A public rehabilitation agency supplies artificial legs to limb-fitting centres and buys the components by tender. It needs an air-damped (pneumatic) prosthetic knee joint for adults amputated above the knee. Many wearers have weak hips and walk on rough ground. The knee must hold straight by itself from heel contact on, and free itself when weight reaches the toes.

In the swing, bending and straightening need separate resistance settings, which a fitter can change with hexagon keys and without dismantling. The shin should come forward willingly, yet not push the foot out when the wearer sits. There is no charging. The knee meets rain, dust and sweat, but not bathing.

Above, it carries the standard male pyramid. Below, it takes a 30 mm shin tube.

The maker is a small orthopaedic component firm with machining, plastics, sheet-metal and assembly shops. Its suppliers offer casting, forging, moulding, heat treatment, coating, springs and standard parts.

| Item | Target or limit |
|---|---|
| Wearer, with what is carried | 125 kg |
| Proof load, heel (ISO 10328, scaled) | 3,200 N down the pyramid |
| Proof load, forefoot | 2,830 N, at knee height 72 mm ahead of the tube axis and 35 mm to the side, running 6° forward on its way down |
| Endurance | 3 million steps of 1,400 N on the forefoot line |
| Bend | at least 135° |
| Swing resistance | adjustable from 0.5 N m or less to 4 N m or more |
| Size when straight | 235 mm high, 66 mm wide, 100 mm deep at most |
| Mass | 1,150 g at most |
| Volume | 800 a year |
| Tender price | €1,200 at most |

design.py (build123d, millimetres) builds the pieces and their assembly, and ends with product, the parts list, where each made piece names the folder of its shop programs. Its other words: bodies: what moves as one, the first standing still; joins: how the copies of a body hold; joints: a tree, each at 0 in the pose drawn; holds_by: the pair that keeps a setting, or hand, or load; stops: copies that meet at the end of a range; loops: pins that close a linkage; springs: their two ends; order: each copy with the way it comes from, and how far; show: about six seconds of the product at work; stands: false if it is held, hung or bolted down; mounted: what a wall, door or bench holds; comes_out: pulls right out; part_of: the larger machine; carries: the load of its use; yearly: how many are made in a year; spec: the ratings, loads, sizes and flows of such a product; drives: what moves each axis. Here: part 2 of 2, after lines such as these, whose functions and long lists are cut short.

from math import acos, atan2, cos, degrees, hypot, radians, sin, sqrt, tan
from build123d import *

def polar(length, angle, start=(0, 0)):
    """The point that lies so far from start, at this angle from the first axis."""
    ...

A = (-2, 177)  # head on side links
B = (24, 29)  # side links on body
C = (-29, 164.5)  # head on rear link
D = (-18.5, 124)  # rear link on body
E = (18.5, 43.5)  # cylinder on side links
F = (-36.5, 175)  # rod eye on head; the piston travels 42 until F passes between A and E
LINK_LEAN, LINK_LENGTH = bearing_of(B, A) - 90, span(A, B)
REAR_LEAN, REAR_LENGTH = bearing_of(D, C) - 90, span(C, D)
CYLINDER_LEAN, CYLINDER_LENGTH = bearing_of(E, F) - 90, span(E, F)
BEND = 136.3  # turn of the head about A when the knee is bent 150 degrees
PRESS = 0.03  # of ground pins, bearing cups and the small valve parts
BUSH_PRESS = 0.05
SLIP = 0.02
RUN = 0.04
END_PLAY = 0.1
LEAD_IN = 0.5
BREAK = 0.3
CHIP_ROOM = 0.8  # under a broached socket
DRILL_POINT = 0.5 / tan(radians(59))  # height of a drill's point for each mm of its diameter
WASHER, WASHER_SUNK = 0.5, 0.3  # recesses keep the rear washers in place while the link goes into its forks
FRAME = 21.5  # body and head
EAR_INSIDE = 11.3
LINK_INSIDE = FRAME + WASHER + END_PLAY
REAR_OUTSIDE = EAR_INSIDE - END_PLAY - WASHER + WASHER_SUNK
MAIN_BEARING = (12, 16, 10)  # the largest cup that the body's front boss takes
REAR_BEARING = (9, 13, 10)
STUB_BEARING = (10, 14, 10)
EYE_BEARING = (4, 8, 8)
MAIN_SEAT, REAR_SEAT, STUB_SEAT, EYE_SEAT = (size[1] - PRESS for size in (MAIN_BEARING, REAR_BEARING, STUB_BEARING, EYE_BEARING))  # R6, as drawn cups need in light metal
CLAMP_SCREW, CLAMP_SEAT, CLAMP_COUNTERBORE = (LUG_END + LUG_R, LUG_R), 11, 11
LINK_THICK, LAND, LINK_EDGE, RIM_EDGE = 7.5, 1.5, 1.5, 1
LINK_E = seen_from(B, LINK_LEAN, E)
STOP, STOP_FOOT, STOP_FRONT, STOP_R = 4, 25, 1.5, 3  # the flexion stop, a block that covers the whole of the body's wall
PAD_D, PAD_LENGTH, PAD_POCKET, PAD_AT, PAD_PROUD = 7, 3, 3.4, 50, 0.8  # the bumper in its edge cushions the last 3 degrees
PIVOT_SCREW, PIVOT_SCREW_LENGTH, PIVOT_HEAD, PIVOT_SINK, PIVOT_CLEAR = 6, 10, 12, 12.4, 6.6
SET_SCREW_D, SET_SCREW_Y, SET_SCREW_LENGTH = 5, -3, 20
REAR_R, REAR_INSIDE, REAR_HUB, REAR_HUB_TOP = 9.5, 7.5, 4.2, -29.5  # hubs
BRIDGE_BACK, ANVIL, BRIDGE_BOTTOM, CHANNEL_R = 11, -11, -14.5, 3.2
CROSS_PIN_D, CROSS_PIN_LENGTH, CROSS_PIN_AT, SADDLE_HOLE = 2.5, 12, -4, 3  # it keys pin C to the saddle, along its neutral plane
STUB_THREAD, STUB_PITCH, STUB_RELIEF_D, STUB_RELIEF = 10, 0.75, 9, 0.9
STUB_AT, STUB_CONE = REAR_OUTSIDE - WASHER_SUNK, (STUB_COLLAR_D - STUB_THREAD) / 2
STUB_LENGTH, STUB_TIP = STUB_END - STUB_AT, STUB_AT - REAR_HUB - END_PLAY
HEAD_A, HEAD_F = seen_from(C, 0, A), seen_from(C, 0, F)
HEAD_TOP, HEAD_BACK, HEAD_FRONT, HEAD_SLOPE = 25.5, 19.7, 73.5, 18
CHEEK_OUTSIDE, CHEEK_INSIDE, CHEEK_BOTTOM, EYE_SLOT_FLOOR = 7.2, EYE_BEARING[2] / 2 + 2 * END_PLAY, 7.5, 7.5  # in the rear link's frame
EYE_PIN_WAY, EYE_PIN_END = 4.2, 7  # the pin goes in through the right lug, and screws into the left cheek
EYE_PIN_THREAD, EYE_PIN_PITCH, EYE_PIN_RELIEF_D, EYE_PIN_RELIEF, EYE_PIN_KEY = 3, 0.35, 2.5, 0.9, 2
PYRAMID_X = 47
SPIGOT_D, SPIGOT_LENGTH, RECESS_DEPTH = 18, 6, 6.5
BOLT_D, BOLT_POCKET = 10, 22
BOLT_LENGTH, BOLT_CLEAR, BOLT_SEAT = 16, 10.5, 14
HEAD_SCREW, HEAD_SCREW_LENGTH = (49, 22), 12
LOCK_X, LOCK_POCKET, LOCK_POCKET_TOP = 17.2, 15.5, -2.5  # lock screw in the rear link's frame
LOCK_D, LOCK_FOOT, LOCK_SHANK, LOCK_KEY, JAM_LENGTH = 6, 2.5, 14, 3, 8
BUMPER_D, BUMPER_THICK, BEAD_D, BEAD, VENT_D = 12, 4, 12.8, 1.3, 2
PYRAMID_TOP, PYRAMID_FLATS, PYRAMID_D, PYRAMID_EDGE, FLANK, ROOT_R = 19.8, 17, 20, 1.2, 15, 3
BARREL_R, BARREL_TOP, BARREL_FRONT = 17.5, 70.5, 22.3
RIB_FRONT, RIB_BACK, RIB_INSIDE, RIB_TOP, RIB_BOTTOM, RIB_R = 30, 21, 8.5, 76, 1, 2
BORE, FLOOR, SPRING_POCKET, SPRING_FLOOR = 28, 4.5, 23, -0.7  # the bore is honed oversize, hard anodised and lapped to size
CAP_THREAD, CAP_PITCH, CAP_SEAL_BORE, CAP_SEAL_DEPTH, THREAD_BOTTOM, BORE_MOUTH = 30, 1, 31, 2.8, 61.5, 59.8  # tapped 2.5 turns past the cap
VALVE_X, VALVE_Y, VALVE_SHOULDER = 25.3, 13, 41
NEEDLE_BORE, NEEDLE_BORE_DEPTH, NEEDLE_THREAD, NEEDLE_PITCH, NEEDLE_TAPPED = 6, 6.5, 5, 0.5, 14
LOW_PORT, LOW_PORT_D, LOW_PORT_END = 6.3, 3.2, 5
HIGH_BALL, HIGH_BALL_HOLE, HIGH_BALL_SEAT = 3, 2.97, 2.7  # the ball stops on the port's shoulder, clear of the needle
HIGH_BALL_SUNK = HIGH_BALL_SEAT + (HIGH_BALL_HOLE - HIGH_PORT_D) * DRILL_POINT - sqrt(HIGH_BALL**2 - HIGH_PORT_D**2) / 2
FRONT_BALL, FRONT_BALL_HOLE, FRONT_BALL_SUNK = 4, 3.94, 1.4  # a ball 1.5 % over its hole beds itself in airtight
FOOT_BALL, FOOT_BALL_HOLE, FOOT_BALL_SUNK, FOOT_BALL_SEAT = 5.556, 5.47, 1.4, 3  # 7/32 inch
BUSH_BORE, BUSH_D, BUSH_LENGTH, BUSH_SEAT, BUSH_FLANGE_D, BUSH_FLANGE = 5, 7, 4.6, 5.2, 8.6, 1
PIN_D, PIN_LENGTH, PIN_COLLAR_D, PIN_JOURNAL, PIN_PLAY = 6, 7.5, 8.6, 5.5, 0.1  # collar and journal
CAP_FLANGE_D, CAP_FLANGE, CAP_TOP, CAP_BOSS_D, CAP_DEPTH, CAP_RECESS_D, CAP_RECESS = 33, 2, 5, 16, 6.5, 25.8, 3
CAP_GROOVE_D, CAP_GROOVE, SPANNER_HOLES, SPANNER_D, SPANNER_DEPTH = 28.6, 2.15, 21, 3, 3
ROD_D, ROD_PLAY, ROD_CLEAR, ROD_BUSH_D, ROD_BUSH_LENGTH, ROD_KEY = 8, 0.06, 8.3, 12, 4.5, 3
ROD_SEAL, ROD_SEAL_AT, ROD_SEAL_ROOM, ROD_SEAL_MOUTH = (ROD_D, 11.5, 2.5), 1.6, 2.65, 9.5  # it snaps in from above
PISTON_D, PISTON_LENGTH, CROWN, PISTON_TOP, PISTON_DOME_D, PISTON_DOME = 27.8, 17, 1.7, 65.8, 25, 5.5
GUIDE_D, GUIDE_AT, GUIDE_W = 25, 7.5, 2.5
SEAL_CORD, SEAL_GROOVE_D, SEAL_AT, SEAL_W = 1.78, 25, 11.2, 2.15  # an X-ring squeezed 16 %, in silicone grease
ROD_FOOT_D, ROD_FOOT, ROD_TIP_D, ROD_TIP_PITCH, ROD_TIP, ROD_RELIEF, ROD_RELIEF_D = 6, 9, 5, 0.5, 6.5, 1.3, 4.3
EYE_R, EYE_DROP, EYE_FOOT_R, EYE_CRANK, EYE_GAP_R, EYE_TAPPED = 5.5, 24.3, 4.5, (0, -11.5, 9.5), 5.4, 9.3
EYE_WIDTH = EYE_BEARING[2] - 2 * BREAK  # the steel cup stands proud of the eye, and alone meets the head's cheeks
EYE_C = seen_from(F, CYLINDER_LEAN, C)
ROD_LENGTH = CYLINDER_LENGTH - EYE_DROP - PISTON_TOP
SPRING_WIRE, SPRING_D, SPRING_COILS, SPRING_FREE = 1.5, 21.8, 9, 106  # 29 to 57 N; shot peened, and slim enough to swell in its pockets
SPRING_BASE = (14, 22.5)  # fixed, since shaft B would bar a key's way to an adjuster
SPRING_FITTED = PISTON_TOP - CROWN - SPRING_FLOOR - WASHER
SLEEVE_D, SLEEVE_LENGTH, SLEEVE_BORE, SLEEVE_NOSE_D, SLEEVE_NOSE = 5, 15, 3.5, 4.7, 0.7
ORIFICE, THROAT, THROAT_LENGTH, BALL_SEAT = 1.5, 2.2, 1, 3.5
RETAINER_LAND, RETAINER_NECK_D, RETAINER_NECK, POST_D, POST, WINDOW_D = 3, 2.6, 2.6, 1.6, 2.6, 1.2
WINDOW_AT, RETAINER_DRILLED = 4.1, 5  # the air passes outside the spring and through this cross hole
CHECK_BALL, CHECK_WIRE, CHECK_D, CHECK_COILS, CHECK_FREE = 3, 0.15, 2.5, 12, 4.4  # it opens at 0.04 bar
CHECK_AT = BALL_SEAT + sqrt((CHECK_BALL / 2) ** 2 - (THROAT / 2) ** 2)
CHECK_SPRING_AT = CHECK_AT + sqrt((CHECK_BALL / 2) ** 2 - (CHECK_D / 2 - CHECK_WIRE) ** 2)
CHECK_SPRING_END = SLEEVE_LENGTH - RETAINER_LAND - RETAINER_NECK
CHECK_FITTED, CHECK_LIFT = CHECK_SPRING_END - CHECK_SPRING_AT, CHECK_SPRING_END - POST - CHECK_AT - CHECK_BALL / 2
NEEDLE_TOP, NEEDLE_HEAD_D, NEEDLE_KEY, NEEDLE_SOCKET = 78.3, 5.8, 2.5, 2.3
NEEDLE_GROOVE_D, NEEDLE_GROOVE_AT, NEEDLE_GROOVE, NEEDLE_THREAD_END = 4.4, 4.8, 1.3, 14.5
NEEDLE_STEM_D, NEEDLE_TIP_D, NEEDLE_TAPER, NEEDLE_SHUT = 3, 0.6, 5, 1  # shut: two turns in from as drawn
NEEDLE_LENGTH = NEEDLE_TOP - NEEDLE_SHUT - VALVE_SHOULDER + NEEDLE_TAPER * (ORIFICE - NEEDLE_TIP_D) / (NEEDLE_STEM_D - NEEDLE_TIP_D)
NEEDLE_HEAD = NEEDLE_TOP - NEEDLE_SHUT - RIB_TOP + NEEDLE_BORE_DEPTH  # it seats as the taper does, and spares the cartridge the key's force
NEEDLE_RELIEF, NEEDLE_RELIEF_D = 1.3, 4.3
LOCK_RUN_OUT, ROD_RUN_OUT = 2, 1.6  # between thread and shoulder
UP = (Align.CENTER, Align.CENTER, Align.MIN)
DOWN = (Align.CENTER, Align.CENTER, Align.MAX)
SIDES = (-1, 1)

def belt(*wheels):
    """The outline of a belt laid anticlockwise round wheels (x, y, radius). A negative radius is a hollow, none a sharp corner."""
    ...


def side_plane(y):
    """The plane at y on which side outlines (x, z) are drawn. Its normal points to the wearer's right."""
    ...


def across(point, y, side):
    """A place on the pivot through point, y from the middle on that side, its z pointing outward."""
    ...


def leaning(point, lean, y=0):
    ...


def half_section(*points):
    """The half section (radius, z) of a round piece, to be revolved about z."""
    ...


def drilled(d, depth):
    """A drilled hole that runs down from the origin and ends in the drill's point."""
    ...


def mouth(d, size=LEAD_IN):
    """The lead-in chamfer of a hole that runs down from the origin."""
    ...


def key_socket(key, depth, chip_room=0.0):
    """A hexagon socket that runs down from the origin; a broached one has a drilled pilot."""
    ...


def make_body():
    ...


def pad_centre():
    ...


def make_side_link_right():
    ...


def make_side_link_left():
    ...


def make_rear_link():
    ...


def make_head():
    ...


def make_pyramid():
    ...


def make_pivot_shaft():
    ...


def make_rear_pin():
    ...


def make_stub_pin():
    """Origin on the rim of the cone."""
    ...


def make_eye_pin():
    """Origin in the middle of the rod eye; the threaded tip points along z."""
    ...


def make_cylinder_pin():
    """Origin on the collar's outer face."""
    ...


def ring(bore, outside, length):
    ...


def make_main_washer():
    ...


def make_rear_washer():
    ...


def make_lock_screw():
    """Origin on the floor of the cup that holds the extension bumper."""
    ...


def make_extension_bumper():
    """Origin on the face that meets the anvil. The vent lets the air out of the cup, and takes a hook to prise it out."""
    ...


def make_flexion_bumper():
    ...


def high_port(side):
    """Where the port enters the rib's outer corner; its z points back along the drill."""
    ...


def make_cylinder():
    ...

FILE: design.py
def make_cylinder_bush():
    """Origin under the flange."""
    with BuildPart() as bush:
        Cylinder((BUSH_D + BUSH_PRESS) / 2, BUSH_LENGTH, align=DOWN)
        chamfer(bush.edges().sort_by(Axis.Z)[0], BREAK)
        Cylinder(BUSH_FLANGE_D / 2, BUSH_FLANGE, align=UP)
        Cylinder(BUSH_BORE / 2, 4 * BUSH_LENGTH, mode=Mode.SUBTRACT)
        with Locations((0, 0, BUSH_FLANGE)):
            add(mouth(BUSH_BORE, BREAK), mode=Mode.SUBTRACT)
    return bush.part


def make_cylinder_cap():
    """Origin under the flange."""
    with BuildPart() as cap:
        flange, thread, groove, recess, bush = CAP_FLANGE_D / 2, CAP_THREAD / 2, CAP_GROOVE_D / 2, CAP_RECESS_D / 2, ROD_BUSH_D / 2
        rod, seal, lip = ROD_CLEAR / 2, ROD_SEAL[1] / 2, ROD_SEAL_MOUTH / 2
        roof, seal_top = CAP_RECESS - CAP_DEPTH, ROD_SEAL_AT + ROD_SEAL_ROOM
        outside = [(thread - 0.7, -CAP_DEPTH), (thread, 0.7 - CAP_DEPTH), (thread, -CAP_GROOVE), (groove, -CAP_GROOVE), (groove, 0)]
        outside += [(flange, 0), (flange, CAP_FLANGE - 0.5), (flange - 0.5, CAP_FLANGE), (CAP_BOSS_D / 2 + 0.5, CAP_FLANGE), (CAP_BOSS_D / 2 - 0.5, CAP_TOP)]
        inside = [(lip + BREAK, CAP_TOP), (lip, CAP_TOP - BREAK), (lip, seal_top), (seal, seal_top), (seal, ROD_SEAL_AT), (rod, ROD_SEAL_AT)]
        inside += [(rod, roof + ROD_BUSH_LENGTH), (bush, roof + ROD_BUSH_LENGTH), (bush, roof + BREAK), (bush + BREAK, roof)]
        inside += [(recess, roof), (recess, BREAK - CAP_DEPTH), (recess + BREAK, -CAP_DEPTH)]
        revolve(half_section(*outside, *inside), Axis.Z)
        with Locations((0, 0, CAP_FLANGE)), PolarLocations(SPANNER_HOLES / 2, 2):
            add(drilled(SPANNER_D, SPANNER_DEPTH), mode=Mode.SUBTRACT)
    return cap.part


def make_rod_bush():
    with BuildPart() as bush:
        add(ring(ROD_D, ROD_BUSH_D + BUSH_PRESS, ROD_BUSH_LENGTH))
        chamfer(bush.edges().filter_by(GeomType.CIRCLE), BREAK)
    return bush.part


def make_piston():
    """Origin on the crown's top."""
    with BuildPart() as piston:
        with Locations((0, 0, -PISTON_DOME)):
            Cylinder(PISTON_D / 2, PISTON_LENGTH - PISTON_DOME, align=DOWN)
        chamfer(piston.edges().filter_by(GeomType.CIRCLE), LEAD_IN)
        Cylinder(PISTON_DOME_D / 2, PISTON_DOME, align=DOWN)
        chamfer(piston.edges().sort_by(Axis.Z)[-1], LEAD_IN)
        for d, at, width in ((GUIDE_D, GUIDE_AT, GUIDE_W), (SEAL_GROOVE_D, SEAL_AT, SEAL_W)):
            with Locations((0, 0, -at - width)):
                add(ring(d, BORE, width), mode=Mode.SUBTRACT)
        with Locations((0, 0, -CROWN)):
            Cylinder(SPRING_POCKET / 2, PISTON_LENGTH, align=DOWN, mode=Mode.SUBTRACT)
        Cylinder((ROD_FOOT_D + SLIP) / 2, CROWN, align=DOWN, mode=Mode.SUBTRACT)
        add(mouth(ROD_FOOT_D + SLIP, BREAK), mode=Mode.SUBTRACT)
    return piston.part


def make_piston_rod():
    """Origin on the shoulder that bears on the piston. A key in its foot holds it while eye and nut are turned."""
    with BuildPart() as rod:
        Cylinder((ROD_D - ROD_PLAY) / 2, ROD_LENGTH, align=UP)
        chamfer(rod.edges().sort_by(Axis.Z)[-1], LEAD_IN)
        Cylinder(ROD_FOOT_D / 2, ROD_FOOT, align=DOWN)
        chamfer(rod.edges().sort_by(Axis.Z)[0], 0.7)
        with Locations((0, 0, ROD_LENGTH)):
            Cylinder(ROD_RELIEF_D / 2, ROD_RELIEF, align=UP)
        with Locations((0, 0, ROD_LENGTH + ROD_RELIEF)):
            Cylinder(ROD_TIP_D / 2, ROD_TIP - ROD_RELIEF, align=UP)
        chamfer(rod.edges().sort_by(Axis.Z)[-1], 0.4)
        with Locations(Location((0, 0, -ROD_FOOT), (180, 0, 0))):
            add(key_socket(ROD_KEY, ROD_KEY, CHIP_ROOM), mode=Mode.SUBTRACT)
    return rod.part


def eye_outline():
    """The eye is cranked to pass behind pin C."""
    toe = EYE_FOOT_R - 1
    return belt((0, 0, EYE_R), EYE_CRANK, (-toe, 1 - EYE_DROP, 1), (toe, 1 - EYE_DROP, 1), (toe, EYE_C[1] - EYE_GAP_R - 1.1, 1), (*EYE_C, -EYE_GAP_R))


def make_rod_eye():
    with BuildPart() as eye:
        extrude(side_plane(0) * eye_outline(), EYE_WIDTH / 2, both=True)
        chamfer(eye.edges().filter_by(Plane.XZ), BREAK)
        with Locations(across((0, 0), 0, 1)):
            Cylinder(EYE_SEAT / 2, EYE_WIDTH, mode=Mode.SUBTRACT)
        with Locations(*(across((0, 0), EYE_WIDTH / 2, side) for side in SIDES)):
            add(mouth(EYE_SEAT, BREAK), mode=Mode.SUBTRACT)
        with Locations(Location((0, 0, -EYE_DROP), (180, 0, 0))):
            Cylinder(ROD_TIP_D / 2, EYE_TAPPED, align=DOWN, mode=Mode.SUBTRACT)
    return eye.part


def make_assist_spring():
    return ring(SPRING_D - 2 * SPRING_WIRE, SPRING_D, SPRING_FITTED)


def make_spring_base():
    return ring(*SPRING_BASE, WASHER)


def make_needle():
    """Origin on top of the head."""
    with BuildPart() as needle:
        Cylinder(NEEDLE_HEAD_D / 2, NEEDLE_HEAD, align=DOWN)
        chamfer(needle.edges().sort_by(Axis.Z)[-1], BREAK)
        Cylinder(NEEDLE_THREAD / 2, NEEDLE_THREAD_END, align=DOWN)
        chamfer(needle.edges().sort_by(Axis.Z)[0], 0.4)
        Cylinder(NEEDLE_STEM_D / 2, NEEDLE_LENGTH - NEEDLE_TAPER, align=DOWN)
        with Locations((0, 0, -NEEDLE_LENGTH)):
            Cone(NEEDLE_TIP_D / 2, NEEDLE_STEM_D / 2, NEEDLE_TAPER, align=UP)
        for d, at, width in ((NEEDLE_GROOVE_D, NEEDLE_GROOVE_AT, NEEDLE_GROOVE), (NEEDLE_RELIEF_D, NEEDLE_HEAD, NEEDLE_RELIEF)):
            with Locations((0, 0, -at - width)):
                add(ring(d, NEEDLE_BORE, width), mode=Mode.SUBTRACT)
        add(key_socket(NEEDLE_KEY, NEEDLE_SOCKET, CHIP_ROOM), mode=Mode.SUBTRACT)
    return needle.part


def make_valve_sleeve():
    """Origin on the seat's end."""
    with BuildPart() as sleeve:
        bore, nose, seat = ORIFICE / 2, SLEEVE_NOSE_D / 2, (SLEEVE_D + PRESS) / 2
        end = [(bore, 0), (nose, 0), (nose, SLEEVE_NOSE), (seat, SLEEVE_NOSE + BREAK)]
        revolve(half_section(*end, *((r, SLEEVE_LENGTH - z) for r, z in reversed(end))), Axis.Z)
        with Locations((0, 0, SLEEVE_LENGTH)):
            add(drilled(SLEEVE_BORE, SLEEVE_LENGTH - BALL_SEAT - (SLEEVE_BORE - THROAT) * DRILL_POINT), mode=Mode.SUBTRACT)
            add(drilled(THROAT, SLEEVE_LENGTH - BALL_SEAT + THROAT_LENGTH), mode=Mode.SUBTRACT)
    return sleeve.part


def make_valve_retainer():
    """Origin on the outer end. The neck seats the spring, and the post stops the ball."""
    with BuildPart() as retainer:
        Cylinder((SLEEVE_BORE + PRESS) / 2, RETAINER_LAND, align=DOWN)
        chamfer(retainer.edges().sort_by(Axis.Z)[0], BREAK)
        Cylinder(RETAINER_NECK_D / 2, RETAINER_LAND + RETAINER_NECK, align=DOWN)
        Cylinder(POST_D / 2, RETAINER_LAND + RETAINER_NECK + POST, align=DOWN)
        chamfer(retainer.edges().sort_by(Axis.Z)[0], BREAK)
        add(drilled(ORIFICE, RETAINER_DRILLED), mode=Mode.SUBTRACT)
        with Locations(across((0, -WINDOW_AT), 0, 1)):
            Cylinder(WINDOW_D / 2, SLEEVE_BORE, mode=Mode.SUBTRACT)
    return retainer.part


def make_valve_spring():
    return ring(CHECK_D - 2 * CHECK_WIRE, CHECK_D, CHECK_FITTED)


# ---- Bought parts


def needle_bearing(shaft, outside, width):
    """A drawn cup with its rollers, along z from the origin. The rollers stand 0.015 clear of the shaft."""
    with BuildPart() as bearing:
        add(ring(shaft + 0.03, outside, width))
        chamfer(bearing.edges().filter_by(GeomType.CIRCLE).group_by(SortBy.RADIUS)[-1], BREAK)
        with Locations((0, 0, 0), (0, 0, width - 0.8)):
            Cylinder(shaft / 2 + 0.5, 0.8, align=UP, mode=Mode.SUBTRACT)
    return bearing.part


def cap_screw(d, length, head, key):
    with BuildPart() as screw:
        Cylinder(head / 2, d, align=UP)
        Cylinder(d / 2, length, align=DOWN)
        ends = screw.edges().filter_by(GeomType.CIRCLE).sort_by(Axis.Z)
        chamfer([ends[0], ends[-1]], 0.6)
        with Locations((0, 0, d)):
            add(key_socket(key, 0.55 * d), mode=Mode.SUBTRACT)
    return screw.part


def countersunk_screw(d, length, head, key):
    with BuildPart() as screw:
        rim = (PIVOT_SINK - head) / 2
        revolve(half_section((0, 0), (head / 2, 0), (head / 2, -rim), (d / 2, (d - head) / 2 - rim), (d / 2, 0.6 - length), (d / 2 - 0.6, -length), (0, -length)), Axis.Z)
        add(key_socket(key, 0.44 * d), mode=Mode.SUBTRACT)
    return screw.part


def set_screw(d, length):
    with BuildPart() as screw:
        Cylinder(d / 2, length, align=DOWN)
        chamfer(screw.edges().sort_by(Axis.Z)[0], 0.12 * d)
        add(key_socket(d / 2, 0.39 * length), mode=Mode.SUBTRACT)
    return screw.part


def hex_nut(d, flats, height):
    with BuildPart() as nut:
        with BuildSketch():
            RegularPolygon(flats / 2, 6, major_radius=False)
            Circle(d / 2, mode=Mode.SUBTRACT)
        extrude(amount=height)
    return nut.part


def spring_pin(d, length):
    """A slotted pin as it sits in its hole, along z from the origin."""
    with BuildPart() as pin:
        add(ring(0.6 * d, d + BUSH_PRESS, length))
        chamfer(pin.edges().filter_by(GeomType.CIRCLE).group_by(SortBy.RADIUS)[-1], BREAK)
        Box(d, 0.1 * d, length, align=(Align.MIN, Align.CENTER, Align.MIN), mode=Mode.SUBTRACT)
    return pin.part


def o_ring(bore, cord):
    with BuildPart() as seal:
        Torus((bore + cord) / 2, cord / 2)
    return seal.part


def x_ring(d, cord):
    """A four-lipped ring of this mean diameter, its middle plane at z = 0."""
    lip, hollow = 0.2 * cord, 0.25 * cord
    wheels = [(*polar(sqrt(2) * (cord / 2 - lip), angle, (d / 2, 0)), lip) if angle % 90 else (*polar(0.65 * cord, angle, (d / 2, 0)), -hollow) for angle in range(0, 360, 45)]
    with BuildPart() as seal:
        revolve(side_plane(0) * belt(*wheels), Axis.Z)
    return seal.part


def wiper_seal(rod, outside, width):
    """A cup seal whose lips face down, with a wiper lip on top; along z from the origin."""
    inner, outer, reach = rod / 2, outside / 2, 0.15
    cup = [(inner - reach, 0), (inner + 0.4, 0), ((inner + outer) / 2, 0.4 * width), (outer - 0.4, 0), (outer + reach, 0)]
    wiper = [(outer, width / 2), (outer, width), (inner - reach, width), (inner + reach, width / 2)]
    with BuildPart() as seal:
        revolve(half_section(*cup, *wiper), Axis.Z)
    return seal.part


def ball(d):
    with BuildPart() as sphere:
        Sphere(d / 2)
    return sphere.part


def guide_ring():
    """A split PTFE band."""
    with BuildPart() as band:
        add(ring(GUIDE_D, BORE - RUN, GUIDE_W - 0.1))
        with Locations((BORE / 2, 0, 0)):
            Box(6, 1, 10, mode=Mode.SUBTRACT)
    return band.part


# ---- Places
HEAD_AT, REAR_AT, CYLINDER_AT = leaning(C, 0), leaning(C, REAR_LEAN), leaning(E, CYLINDER_LEAN)
PYRAMID_AT = HEAD_AT * Pos(PYRAMID_X, 0, HEAD_TOP)
LOCK_AT = REAR_AT * Pos(LOCK_X, 0, ANVIL + BUMPER_THICK)
CAP_AT, PISTON_AT = CYLINDER_AT * Pos(0, 0, BARREL_TOP), CYLINDER_AT * Pos(0, 0, PISTON_TOP)
FLIP = Rot(180, 0, 0)


def in_rib(side, z, x=VALVE_X):
    return CYLINDER_AT * Pos(x, side * VALVE_Y, z)


def cartridge(side):
    """The left check valve lets air rise, in flexion. The right one is turned over and lets it fall, in extension."""
    return in_rib(side, VALVE_SHOULDER - SLEEVE_LENGTH) if side > 0 else in_rib(side, VALVE_SHOULDER) * FLIP


if __name__ == "__main__":
    main_bearing, rear_bearing, stub_bearing = (needle_bearing(*size) for size in (MAIN_BEARING, REAR_BEARING, STUB_BEARING))
    shaft, stub_pin, cylinder_pin, cylinder_bush = make_pivot_shaft(), make_stub_pin(), make_cylinder_pin(), make_cylinder_bush()
    main_washer, rear_washer, pad = make_main_washer(), make_rear_washer(), make_flexion_bumper()
    needle, sleeve, retainer, valve_spring = make_needle(), make_valve_sleeve(), make_valve_retainer(), make_valve_spring()
    pivot_screw, pin_screw = countersunk_screw(PIVOT_SCREW, PIVOT_SCREW_LENGTH, PIVOT_HEAD, 4), set_screw(SET_SCREW_D, SET_SCREW_LENGTH)
    check_ball, front_ball, foot_ball, high_ball = (ball(d) for d in (CHECK_BALL, FRONT_BALL, FOOT_BALL, HIGH_BALL))
    needle_seal = o_ring(4, 1)
    pin_screw_at = Location((LINK_E[0] + (PIN_D - SLIP) / 2 + SET_SCREW_LENGTH, 0, LINK_E[1]), (0, 90, 0))
    head_screw_y = sqrt((SPIGOT_D / 2) ** 2 - max(HEAD_SCREW[0] - PYRAMID_X - 1.9, 0) ** 2) + HEAD_SCREW_LENGTH
    assembly = Compound(children=[
        Location() * make_body(),  # Body-1
        leaning(B, LINK_LEAN, -LINK_INSIDE) * make_side_link_right(),  # Side link right-1
        leaning(B, LINK_LEAN, LINK_INSIDE) * make_side_link_left(),  # Side link left-1
        REAR_AT * make_rear_link(),  # Rear link-1
        HEAD_AT * make_head(),  # Head-1
        PYRAMID_AT * make_pyramid(),  # Pyramid-1
        HEAD_AT * Pos(PYRAMID_X, 0, BOLT_SEAT) * FLIP * cap_screw(BOLT_D, BOLT_LENGTH, 16, 8),  # Pyramid bolt-1
        HEAD_AT * across(HEAD_SCREW, head_screw_y, -1) * set_screw(SET_SCREW_D, HEAD_SCREW_LENGTH),  # Head set screw-1
        across(CLAMP_SCREW, CLAMP_SEAT, -1) * cap_screw(PIVOT_SCREW, 25, 10, 5),  # Clamp screw-1
        *[across(pivot, EAR_INSIDE, side) * main_bearing for pivot in (A, B) for side in SIDES],  # Main bearing
        *[across(C, EAR_INSIDE, side) * rear_bearing for side in SIDES],  # Rear bearing
        *[across(pivot, 0, 1) * shaft for pivot in (A, B)],  # Pivot shaft
        *[across(pivot, LINK_INSIDE + LINK_THICK, side) * pivot_screw for pivot in (A, B) for side in SIDES],  # Pivot screw
        REAR_AT * across((0, 0), 0, 1) * make_rear_pin(),  # Rear pin-1
        REAR_AT * leaning((CROSS_PIN_AT, 0), -90) * spring_pin(CROSS_PIN_D, CROSS_PIN_LENGTH),  # Cross pin-1
        *[across(D, EAR_INSIDE, side) * stub_bearing for side in SIDES],  # Stub bearing
        *[across(D, STUB_AT, side) * stub_pin for side in SIDES],  # Stub pin
        *[across(pivot, FRAME + END_PLAY, side) * main_washer for pivot in (A, B) for side in SIDES],  # Main washer
        *[across(pivot, REAR_OUTSIDE - WASHER_SUNK, side) * rear_washer for pivot in (C, D) for side in SIDES],  # Rear washer
        LOCK_AT * make_lock_screw(),  # Lock screw-1
        LOCK_AT * Pos(0, 0, LOCK_FOOT + LOCK_SHANK + JAM_LENGTH) * set_screw(LOCK_D, JAM_LENGTH),  # Jam screw-1
        REAR_AT * Pos(LOCK_X, 0, ANVIL) * make_extension_bumper(),  # Extension bumper-1
        *[leaning(B, LINK_LEAN) * across(pad_centre(), LINK_INSIDE - STOP + PAD_POCKET - PAD_LENGTH, side) * pad for side in SIDES],  # Flexion bumper
        CYLINDER_AT * make_cylinder(),  # Cylinder-1
        *[across(E, BARREL_R, side) * cylinder_bush for side in SIDES],  # Cylinder bush
        *[across(E, LINK_INSIDE - LAND, side) * cylinder_pin for side in SIDES],  # Cylinder pin
        *[leaning(B, LINK_LEAN, side * (LINK_INSIDE - SET_SCREW_Y)) * pin_screw_at * pin_screw for side in SIDES],  # Pin set screw
        CAP_AT * make_cylinder_cap(),  # Cylinder cap-1
        CAP_AT * Pos(0, 0, -CAP_GROOVE / 2) * o_ring(28, 1.5),  # Cap seal-1
        CAP_AT * Pos(0, 0, CAP_RECESS - CAP_DEPTH) * make_rod_bush(),  # Rod bush-1
        CAP_AT * Pos(0, 0, ROD_SEAL_AT + ROD_SEAL_ROOM - ROD_SEAL[2]) * wiper_seal(*ROD_SEAL),  # Rod seal-1
        PISTON_AT * make_piston(),  # Piston-1
        PISTON_AT * Pos(0, 0, -GUIDE_AT - GUIDE_W) * guide_ring(),  # Guide ring-1
        PISTON_AT * Pos(0, 0, -SEAL_AT - SEAL_W / 2) * x_ring((SEAL_GROOVE_D + BORE) / 2, SEAL_CORD),  # Piston seal-1
        PISTON_AT * make_piston_rod(),  # Piston rod-1
        PISTON_AT * Pos(0, 0, -CROWN) * FLIP * hex_nut(ROD_FOOT_D, 10, 5.2),  # Piston nut-1
        leaning(F, CYLINDER_LEAN) * make_rod_eye(),  # Rod eye-1
        across(F, -EYE_BEARING[2] / 2, 1) * needle_bearing(*EYE_BEARING),  # Eye bearing-1
        across(F, 0, 1) * make_eye_pin(),  # Eye pin-1
        CYLINDER_AT * Pos(0, 0, SPRING_FLOOR) * make_spring_base(),  # Spring base-1
        CYLINDER_AT * Pos(0, 0, SPRING_FLOOR + WASHER) * make_assist_spring(),  # Assist spring-1
        *[in_rib(side, NEEDLE_TOP) * needle for side in SIDES],  # Needle
        *[in_rib(side, NEEDLE_TOP - NEEDLE_GROOVE_AT - NEEDLE_GROOVE / 2) * needle_seal for side in SIDES],  # Needle seal
        *[cartridge(side) * sleeve for side in SIDES],  # Valve sleeve
        *[cartridge(side) * Pos(0, 0, CHECK_AT) * check_ball for side in SIDES],  # Valve ball
        *[cartridge(side) * Pos(0, 0, CHECK_SPRING_AT) * valve_spring for side in SIDES],  # Valve spring
        *[cartridge(side) * Pos(0, 0, SLEEVE_LENGTH) * retainer for side in SIDES],  # Valve retainer
        *[in_rib(side, LOW_PORT, RIB_FRONT - FRONT_BALL_SUNK) * front_ball for side in SIDES],  # Port plug
        *[in_rib(side, RIB_BOTTOM + FOOT_BALL_SUNK) * foot_ball for side in SIDES],  # Passage plug
        *[CYLINDER_AT * high_port(side) * Pos(0, 0, -HIGH_BALL_SUNK) * high_ball for side in SIDES],  # High port plug
    ])  # fmt: skip


SATIN, BLACK_ANODISED = "satin aluminium", "#141416 anodised aluminium"
STEEL, GREY_STEEL, DARK_STEEL, BLACK_STEEL = "stainless steel", "#777777 steel", "#484848 steel", "blackened steel"


def made(name, material, finish, **more):
    return name, {"folder": name.lower().replace(" ", "_"), "material": material, "finish": finish, **more}


def bought(name, sold_as, finish, **more):
    return name, {"bought": sold_as, "finish": finish, **more}


def thread(male, d, pitch, start, end):
    return {"male": male, "d": d, "pitch": pitch, "from": list(start), "to": list(end)}


def spot(place, x=0, y=0, z=0):
    return list((place * Pos(x, y, z)).position)


def way(place, x=0, y=0, z=0):
    return list((place * Pos(x, y, z)).position - place.position)


def pivot_point(pivot):
    return [pivot[0], 0, pivot[1]]


def both(name):
    return [f"{name}-1", f"{name}-2"]


def put(copies, direction, travel, **more):
    return {"put": [copies] if isinstance(copies, str) else copies, "from": direction, "travel": travel, **more}


def from_both_sides(name, travel, first=1):
    return [put(f"{name}-{first + k}", [0, side, 0], travel) for k, side in enumerate(SIDES)]


def stretched_on(copy):
    return {"put": [copy], "in_place": "opened"}


ALONG, BACK, FORWARD = way(CYLINDER_AT, z=1), way(CYLINDER_AT, z=-1), way(CYLINDER_AT, x=1)
RIGHT = [0, -1, 0]
SHUT, UNSCREWED = (360 * lift / NEEDLE_PITCH for lift in (-NEEDLE_SHUT, RIB_TOP - NEEDLE_BORE_DEPTH - NEEDLE_TOP + NEEDLE_THREAD_END))
CHAMBERS = spot(CYLINDER_AT, z=20), spot(CAP_AT, x=-(PISTON_DOME_D + BORE) / 4, z=-CAP_DEPTH - 1.5)  # under the piston and over it
VALVES = [(1, -1, "extension"), (2, 1, "flexion")]
LINKS = "Side link right-1", "Side link left-1"

product = {
    "name": "Multi-axis pneumatic prosthetic knee with geometric lock",
    "yearly": 800,
    "part_of": "leg prosthesis",
    "stands": False,
    "mounted": ["Body-1"],
    "pieces": dict([
        made("Body", "aluminium 7075-T6", SATIN),
        made("Side link right", "aluminium 7075-T6", SATIN),
        made("Side link left", "aluminium 7075-T6", SATIN),
        made("Rear link", "aluminium 7075-T6", "#8c8e90 aluminium", threads=[
            thread(False, STUB_THREAD, STUB_PITCH, *((0, side * y, -REAR_LENGTH) for y in (STUB_AT - STUB_CONE, REAR_HUB))) for side in SIDES
        ]),

        made("Head", "aluminium 7075-T6", SATIN, threads=[
            thread(False, LOCK_D, 1, *(spot(leaning((0, 0), REAR_LEAN), LOCK_X, 0, z) for z in (LOCK_POCKET_TOP + LOCK_RUN_OUT, 18))),
            thread(False, EYE_PIN_THREAD, EYE_PIN_PITCH, *((HEAD_F[0], y, HEAD_F[1]) for y in (CHEEK_INSIDE, CHEEK_OUTSIDE))),
        ]),
        made("Pyramid", "stainless steel 420", "polished stainless steel"),  # bar sold quenched and tempered, yield 600 MPa
        made("Pivot shaft", "hardened shaft steel", "steel"),
        made("Rear pin", "case-hardening steel 16MnCr5", GREY_STEEL),
        made("Stub pin", "case-hardening steel 16MnCr5", GREY_STEEL, threads=[
            thread(True, STUB_THREAD, STUB_PITCH, (0, 0, -STUB_CONE - STUB_RELIEF), (0, 0, -STUB_TIP)),
        ]),
        made("Main washer", "phosphor bronze", "bronze"),
        made("Rear washer", "phosphor bronze", "bronze"),
        made("Eye pin", "case-hardening steel 16MnCr5", GREY_STEEL, threads=[
            thread(True, EYE_PIN_THREAD, EYE_PIN_PITCH, (0, 0, CHEEK_INSIDE + EYE_PIN_RELIEF), (0, 0, EYE_PIN_END)),
        ]),
        made("Lock screw", "stainless steel 303", STEEL, threads=[thread(True, LOCK_D, 1, (0, 0, LOCK_FOOT + LOCK_RUN_OUT), (0, 0, LOCK_FOOT + LOCK_SHANK))]),
        made("Extension bumper", "TPU", "black rubber"),  # 95 Shore A: a step presses it into its cup with 940 N, or 8.5 MPa
        made("Flexion bumper", "TPU", "black rubber"),
        made("Cylinder", "aluminium 6061-T6", BLACK_ANODISED, threads=[
            thread(False, CAP_THREAD, CAP_PITCH, (0, 0, BARREL_TOP - CAP_SEAL_DEPTH), (0, 0, THREAD_BOTTOM)),
            *(thread(False, NEEDLE_THREAD, NEEDLE_PITCH, *((VALVE_X, side * VALVE_Y, RIB_TOP - depth) for depth in (NEEDLE_BORE_DEPTH, NEEDLE_TAPPED))) for side in SIDES),
        ]),
        made("Cylinder bush", "phosphor bronze", "bronze"),
        made("Cylinder pin", "stainless steel 303", STEEL),
        made("Cylinder cap", "aluminium 6061-T6", BLACK_ANODISED, threads=[thread(True, CAP_THREAD, CAP_PITCH, (0, 0, -CAP_GROOVE), (0, 0, -CAP_DEPTH))]),
        made("Rod bush", "phosphor bronze", "bronze"),
        made("Piston", "aluminium 6061-T6", "aluminium"),
        made("Piston rod", "stainless steel 303", "polished stainless steel", threads=[
            thread(True, ROD_TIP_D, ROD_TIP_PITCH, (0, 0, ROD_LENGTH + ROD_RELIEF), (0, 0, ROD_LENGTH + ROD_TIP)),
            thread(True, ROD_FOOT_D, 1, (0, 0, -ROD_RUN_OUT), (0, 0, -ROD_FOOT)),
        ]),
        made("Rod eye", "aluminium 7075-T6", BLACK_ANODISED, threads=[thread(False, ROD_TIP_D, ROD_TIP_PITCH, (0, 0, -EYE_DROP), (0, 0, ROD_TIP - EYE_DROP))]),
        made("Spring base", "stainless steel 304", STEEL),
        made("Assist spring", "spring steel", "steel"),
        made("Needle", "stainless steel 303", STEEL, threads=[thread(True, NEEDLE_THREAD, NEEDLE_PITCH, (0, 0, -NEEDLE_HEAD - NEEDLE_RELIEF), (0, 0, -NEEDLE_THREAD_END))]),
        made("Valve sleeve", "brass C360", "brass"),
        made("Valve retainer", "brass C360", "brass"),
        made("Valve spring", "stainless steel 304", STEEL),
        bought("Main bearing", "full-complement needle roller bearing HN1210, 12 x 16 x 10, in water-resistant grease", DARK_STEEL, material="bearing steel 100Cr6", grams=5.3),
        bought("Rear bearing", "full-complement needle roller bearing YTL910, 9 x 13 x 10, in water-resistant grease", DARK_STEEL, material="bearing steel 100Cr6", grams=4.3),
        bought("Eye bearing", "needle roller bearing HK0408, 4 x 8 x 8, in water-resistant grease", "steel", material="bearing steel 100Cr6", grams=1.6),
        bought("Stub bearing", "full-complement needle roller bearing HN1010, 10 x 14 x 10, in water-resistant grease", GREY_STEEL, material="bearing steel 100Cr6", grams=4.6),
        bought("Pyramid bolt", "ISO4762 M10x16", "zinc steel"),
        bought("Clamp screw", "ISO4762 M6x25 A4-80", STEEL),
        bought("Pivot screw", "countersunk socket screw DIN 7991 M6x10, A2", STEEL, material="stainless steel 304", grams=2.9,
               threads=[thread(True, PIVOT_SCREW, 1, (0, 0, -4.5), (0, 0, -PIVOT_SCREW_LENGTH))]),
        bought("Head set screw", "ISO4026 M5x12", STEEL),
        bought("Pin set screw", "ISO4026 M5x20", BLACK_STEEL),
        bought("Cross pin", "slotted spring pin ISO 8752, 2.5 x 12", BLACK_STEEL, material="spring steel", grams=0.3),
        bought("Jam screw", "ISO4026 M6x8", STEEL),
        bought("Piston nut", "ISO4032 M6", STEEL),
        bought("Cap seal", "ORING 28x1.5", "black rubber", material="rubber NBR"),
        bought("Rod seal", "pneumatic rod seal with wiper lip, 8 x 11.5 x 2.5", "black rubber", material="rubber NBR", grams=0.15),
        bought("Piston seal", "X-ring seal AS568-022, 25.12 x 1.78, in silicone grease", "black rubber", material="rubber NBR", grams=0.25),
        bought("Needle seal", "ORING 4x1", "black rubber", material="rubber NBR"),
        bought("Guide ring", "split PTFE guide ring 28 x 25 x 2.4", "white plastic", material="PTFE", grams=0.6, flexible=True),
        bought("Valve ball", "BALL 3", STEEL),
        bought("Port plug", "BALL 4", STEEL),
        bought("Passage plug", "BALL 5.556", STEEL),
        bought("High port plug", "BALL 3", BLACK_STEEL),
    ]),
    "bodies": {
        "shin": ["Body-1", "Clamp screw-1", "Main bearing-3", "Main bearing-4", *both("Stub bearing")],
        "side links": [
            *LINKS, *both("Pivot shaft"), *both("Cylinder pin"), *both("Pin set screw"), *both("Flexion bumper"),
            *(f"{name}-{k}" for name in ("Pivot screw", "Main washer") for k in (1, 2, 3, 4)),
        ],
        "head": ["Head-1", "Head set screw-1", "Lock screw-1", "Jam screw-1", "Extension bumper-1", "Eye pin-1", *both("Main bearing"), *both("Rear bearing")],
        "pyramid": ["Pyramid-1", "Pyramid bolt-1"],
        "rear link": ["Rear link-1", "Rear pin-1", "Cross pin-1", *both("Stub pin"), *(f"Rear washer-{k}" for k in (1, 2, 3, 4))],
        "cylinder": [
            "Cylinder-1", "Cylinder cap-1", "Cap seal-1", "Rod bush-1", "Rod seal-1", "Spring base-1", "Assist spring-1",
            *(copy for name in ("Cylinder bush", "Valve sleeve", "Valve retainer", "Valve spring", "Port plug", "Passage plug", "High port plug") for copy in both(name)),
        ],
        "piston": ["Piston-1", "Guide ring-1", "Piston seal-1", "Piston rod-1", "Piston nut-1", "Rod eye-1", "Eye bearing-1"],
        **{f"{name} needle": [f"Needle-{k}", f"Needle seal-{k}"] for k, side, name in VALVES},
        **{f"{name} ball": [f"Valve ball-{k}"] for k, side, name in VALVES},
    },
    "joins": [
        *([f"Main bearing-{k}", "Head-1" if k < 3 else "Body-1", "press"] for k in (1, 2, 3, 4)),
        *([copy, "Head-1", "press"] for copy in both("Rear bearing")),
        *([copy, "Body-1", "press"] for copy in both("Stub bearing")),
        ["Rear pin-1", "Rear link-1", "press"],
        ["Cross pin-1", "Rear pin-1", "press"],
        ["Eye bearing-1", "Rod eye-1", "press"],
        ["Rod bush-1", "Cylinder cap-1", "press"],
        *([copy, "Cylinder-1", "press"] for name in ("Cylinder bush", "Valve sleeve", "Port plug", "Passage plug", "High port plug") for copy in both(name)),
        *([f"Valve retainer-{k}", f"Valve sleeve-{k}", "press"] for k in (1, 2)),
        ["Extension bumper-1", "Lock screw-1", "snap"],
        *([copy, link, "glue"] for copy, link in zip(both("Flexion bumper"), LINKS)),
        ["Pyramid bolt-1", "Pyramid-1", "glue"],
        *([copy, "Head-1", "glue"] for copy in ("Head set screw-1", "Eye pin-1")),
        *([f"Pivot screw-{k}", "Pivot shaft-1" if k < 3 else "Pivot shaft-2", "glue"] for k in (1, 2, 3, 4)),
        *([copy, link, "glue"] for copy, link in zip(both("Pin set screw"), LINKS)),
        *([copy, "Rear link-1", "glue"] for copy in both("Stub pin")),
        *([copy, "Piston rod-1", "glue"] for copy in ("Piston-1", "Piston nut-1", "Rod eye-1")),
    ],
    # "knee" is the head's turn on the side links; with their own swing it makes 150 degrees.
    "joints": [
        {"name": "lower front pivot", "type": "hinge", "on": "shin", "moves": "side links", "at": pivot_point(B), "axis": RIGHT},
        {"name": "knee", "type": "hinge", "on": "side links", "moves": "head", "at": pivot_point(A), "axis": RIGHT, "range": [0, BEND], "holds_by": "load"},
        # turned only with its bolt and set screw slack, then locked by them
        {"name": "pyramid setting", "type": "hinge", "on": "head", "moves": "pyramid", "at": spot(PYRAMID_AT), "axis": [0, 0, 1], "holds_by": ["Pyramid bolt-1", "Head-1"]},
        {"name": "lower rear pivot", "type": "hinge", "on": "shin", "moves": "rear link", "at": pivot_point(D), "axis": RIGHT},
        {"name": "cylinder pivot", "type": "hinge", "on": "side links", "moves": "cylinder", "at": pivot_point(E), "axis": RIGHT},
        {"name": "piston", "type": "slide", "on": "cylinder", "moves": "piston", "at": spot(CAP_AT), "axis": BACK},
        *({"name": f"{name} needle", "type": "screw", "on": "cylinder", "moves": f"{name} needle", "at": spot(in_rib(side, RIB_TOP)), "axis": ALONG,
           "pitch": NEEDLE_PITCH, "range": [SHUT, UNSCREWED], "comes_out": True, "holds_by": [f"Needle seal-{k}", "Cylinder-1"]} for k, side, name in VALVES),
        *({"name": f"{name} check", "type": "slide", "on": "cylinder", "moves": f"{name} ball", "at": spot(cartridge(side), z=CHECK_AT), "axis": way(cartridge(side), z=1),
           "range": [0, CHECK_LIFT], "holds_by": "load"} for k, side, name in VALVES),
    ],
    "drives": [],  # no motor, brake, sensor or supply: the wearer's thigh swings it, and air damps it
    "loops": [
        {"between": ["rear link", "head"], "at": pivot_point(C), "axis": RIGHT},
        {"between": ["piston", "head"], "at": pivot_point(F), "axis": RIGHT},
    ],
    "stops": [
        {"joint": "knee", "at": 0, "between": ["Extension bumper-1", "Rear link-1"]},
        {"joint": "knee", "at": BEND, "between": ["Side link right-1", "Body-1"]},
        *({"joint": f"{name} check", "at": 0, "between": [f"Valve ball-{k}", f"Valve sleeve-{k}"]} for k, side, name in VALVES),
        *({"joint": f"{name} check", "at": CHECK_LIFT, "between": [f"Valve ball-{k}", f"Valve retainer-{k}"]} for k, side, name in VALVES),
        *({"joint": f"{name} needle", "at": SHUT, "between": [f"Needle-{k}", "Cylinder-1"]} for k, side, name in VALVES),
    ],
    "springs": [
        {"copy": "Assist spring-1", "from": ["cylinder", spot(CYLINDER_AT, z=SPRING_FLOOR + WASHER)], "to": ["piston", spot(PISTON_AT, z=-CROWN)]},
        *({"copy": f"Valve spring-{k}", "from": ["cylinder", spot(cartridge(side), z=CHECK_SPRING_END)],
           "to": [f"{name} ball", spot(cartridge(side), z=CHECK_SPRING_AT)]} for k, side, name in VALVES),
    ],
    "order": [
        {"put": ["Body-1"]},
        *from_both_sides("Main bearing", 15, first=3),
        put("Clamp screw-1", RIGHT, 40),
        {"group": "cylinder", "steps": [
            {"put": ["Cylinder-1"]},
            *(put(f"High port plug-{k}", way(CYLINDER_AT * high_port(side), z=1), 10) for k, side, name in VALVES),
            *(step for k, side, name in VALVES for step in (
                {"group": f"{name} cartridge", "steps": [
                    {"put": [f"Valve sleeve-{k}"]},
                    *(put(f"Valve {part}-{k}", way(cartridge(side), z=1), 15) for part in ("ball", "spring", "retainer")),
                ]},
                put(f"@{name} cartridge", BACK, 50),
                {"group": f"{name} needle", "steps": [{"put": [f"Needle-{k}"]}, stretched_on(f"Needle seal-{k}")]},
                put(f"@{name} needle", ALONG, 45),
            )),
            put(both("Passage plug"), BACK, 15),
            put(both("Port plug"), FORWARD, 10),
            *from_both_sides("Cylinder bush", 10),
            put("Spring base-1", ALONG, 80),
            put("Assist spring-1", ALONG, 80),
            {"group": "plunger", "steps": [
                {"put": ["Piston rod-1"]},
                {"group": "cap", "steps": [{"put": ["Cylinder cap-1"]}, put("Rod bush-1", BACK, 15), put("Rod seal-1", ALONG, 10), stretched_on("Cap seal-1")]},
                put("@cap", ALONG, 70),
                {"group": "eye", "steps": [{"put": ["Rod eye-1"]}, put("Eye bearing-1", RIGHT, 10)]},
                put("@eye", ALONG, 10),
                {"group": "piston", "steps": [{"put": ["Piston-1"]}, stretched_on("Guide ring-1"), stretched_on("Piston seal-1")]},
                put("@piston", BACK, 15),
                put("Piston nut-1", BACK, 20),
            ]},
            put("@plunger", ALONG, 35),
        ]},
        {"group": "head", "steps": [
            {"put": ["Head-1"]},
            *from_both_sides("Main bearing", 15),
            *from_both_sides("Rear bearing", 15),
            put("Pyramid-1", [0, 0, 1], 10),
            put("Pyramid bolt-1", [0, 0, -1], 40),
            put("Head set screw-1", RIGHT, 15),
            put("Lock screw-1", way(REAR_AT, z=-1), 35),
            put("Extension bumper-1", way(REAR_AT, z=-1), 15),
            put("Jam screw-1", way(REAR_AT, z=1), 15),
            {"group": "rear link", "steps": [
                {"put": ["Rear link-1"]},
                *from_both_sides("Rear washer", 5),
                *from_both_sides("Rear washer", 5, first=3),
            ]},
            put("@rear link", way(REAR_AT, z=-1), 25),
            put("Rear pin-1", RIGHT, 45),
            put("Cross pin-1", way(REAR_AT, x=-1), 25),
            # the eye comes from the front, over the tie, and is then swung up behind pin C
            put("@cylinder", way(leaning(E, CYLINDER_LEAN + 45), z=-1), 70, turn={"at": spot(CYLINDER_AT, z=100), "axis": RIGHT, "angle": 30}),
            put("Eye pin-1", RIGHT, 30),
        ]},
        put("@head", way(leaning(E, 30), x=1), 90),
        *from_both_sides("Stub pin", 20),
        *from_both_sides("Stub bearing", 15),  # pressed in over the journals, as in a universal joint
        put(both("Pivot shaft"), RIGHT, 50),
        *from_both_sides("Main washer", 5),
        *from_both_sides("Main washer", 5, first=3),
        *from_both_sides("Cylinder pin", 12),
        *(step for k, (link, side) in enumerate(zip(LINKS, SIDES), 1) for step in (
            {"group": f"side link {k}", "steps": [{"put": [link]}, put(f"Flexion bumper-{k}", [0, -side, 0], 10)]},
            put(f"@side link {k}", [0, side, 0], 12),
        )),
        *from_both_sides("Pivot screw", 20),
        *from_both_sides("Pivot screw", 20, first=3),
        put(both("Pin set screw"), way(leaning(B, LINK_LEAN), x=1), 25),
    ],
    "carries": [{"on": ["Pyramid-1"], "newtons": 1230}],  # a wearer of 125 kg on one leg
    "spec": {
        "size": [None, 2 * (LINK_INSIDE + LINK_THICK), C[1] + HEAD_TOP + PYRAMID_TOP],
        "grams": 1020,
        "loads": [  # ISO 10328's proof loads for 80 kg, scaled to 125 kg: the heel's down the pyramid, and the forefoot's 72 ahead of the knee and 35 to the side
            {"on": "Pyramid-1", "newtons": 3200, "way": [0, 0, -1]},
            {"on": "Pyramid-1", "newtons": 2830, "way": [0.11, 0, -1], "at": [72, 35, A[1]]},
            {"in": "Cylinder-1", "bar": 6},
        ],
        "flows": [
            {"of": "air", "bar": 6, "in": CHAMBERS[-k], "out": CHAMBERS[k - 1], "open": {f"{name} check": CHECK_LIFT}, "shut": {f"{name} check": CHECK_LIFT, f"{name} needle": SHUT}}
            for k, side, name in VALVES
        ],
    },
    "show": [
        {"move": {"knee": 5}, "seconds": 0.5},  # toe load rocks the links out of the lock
        {"move": {"knee": 72}, "seconds": 0.8},  # heel rise
        {"move": {"knee": 0}, "seconds": 0.9},
        {"move": {"knee": BEND}, "seconds": 2},  # kneeling
        {"move": {"knee": 0}, "seconds": 1.8},
    ],
}  # fmt: skip
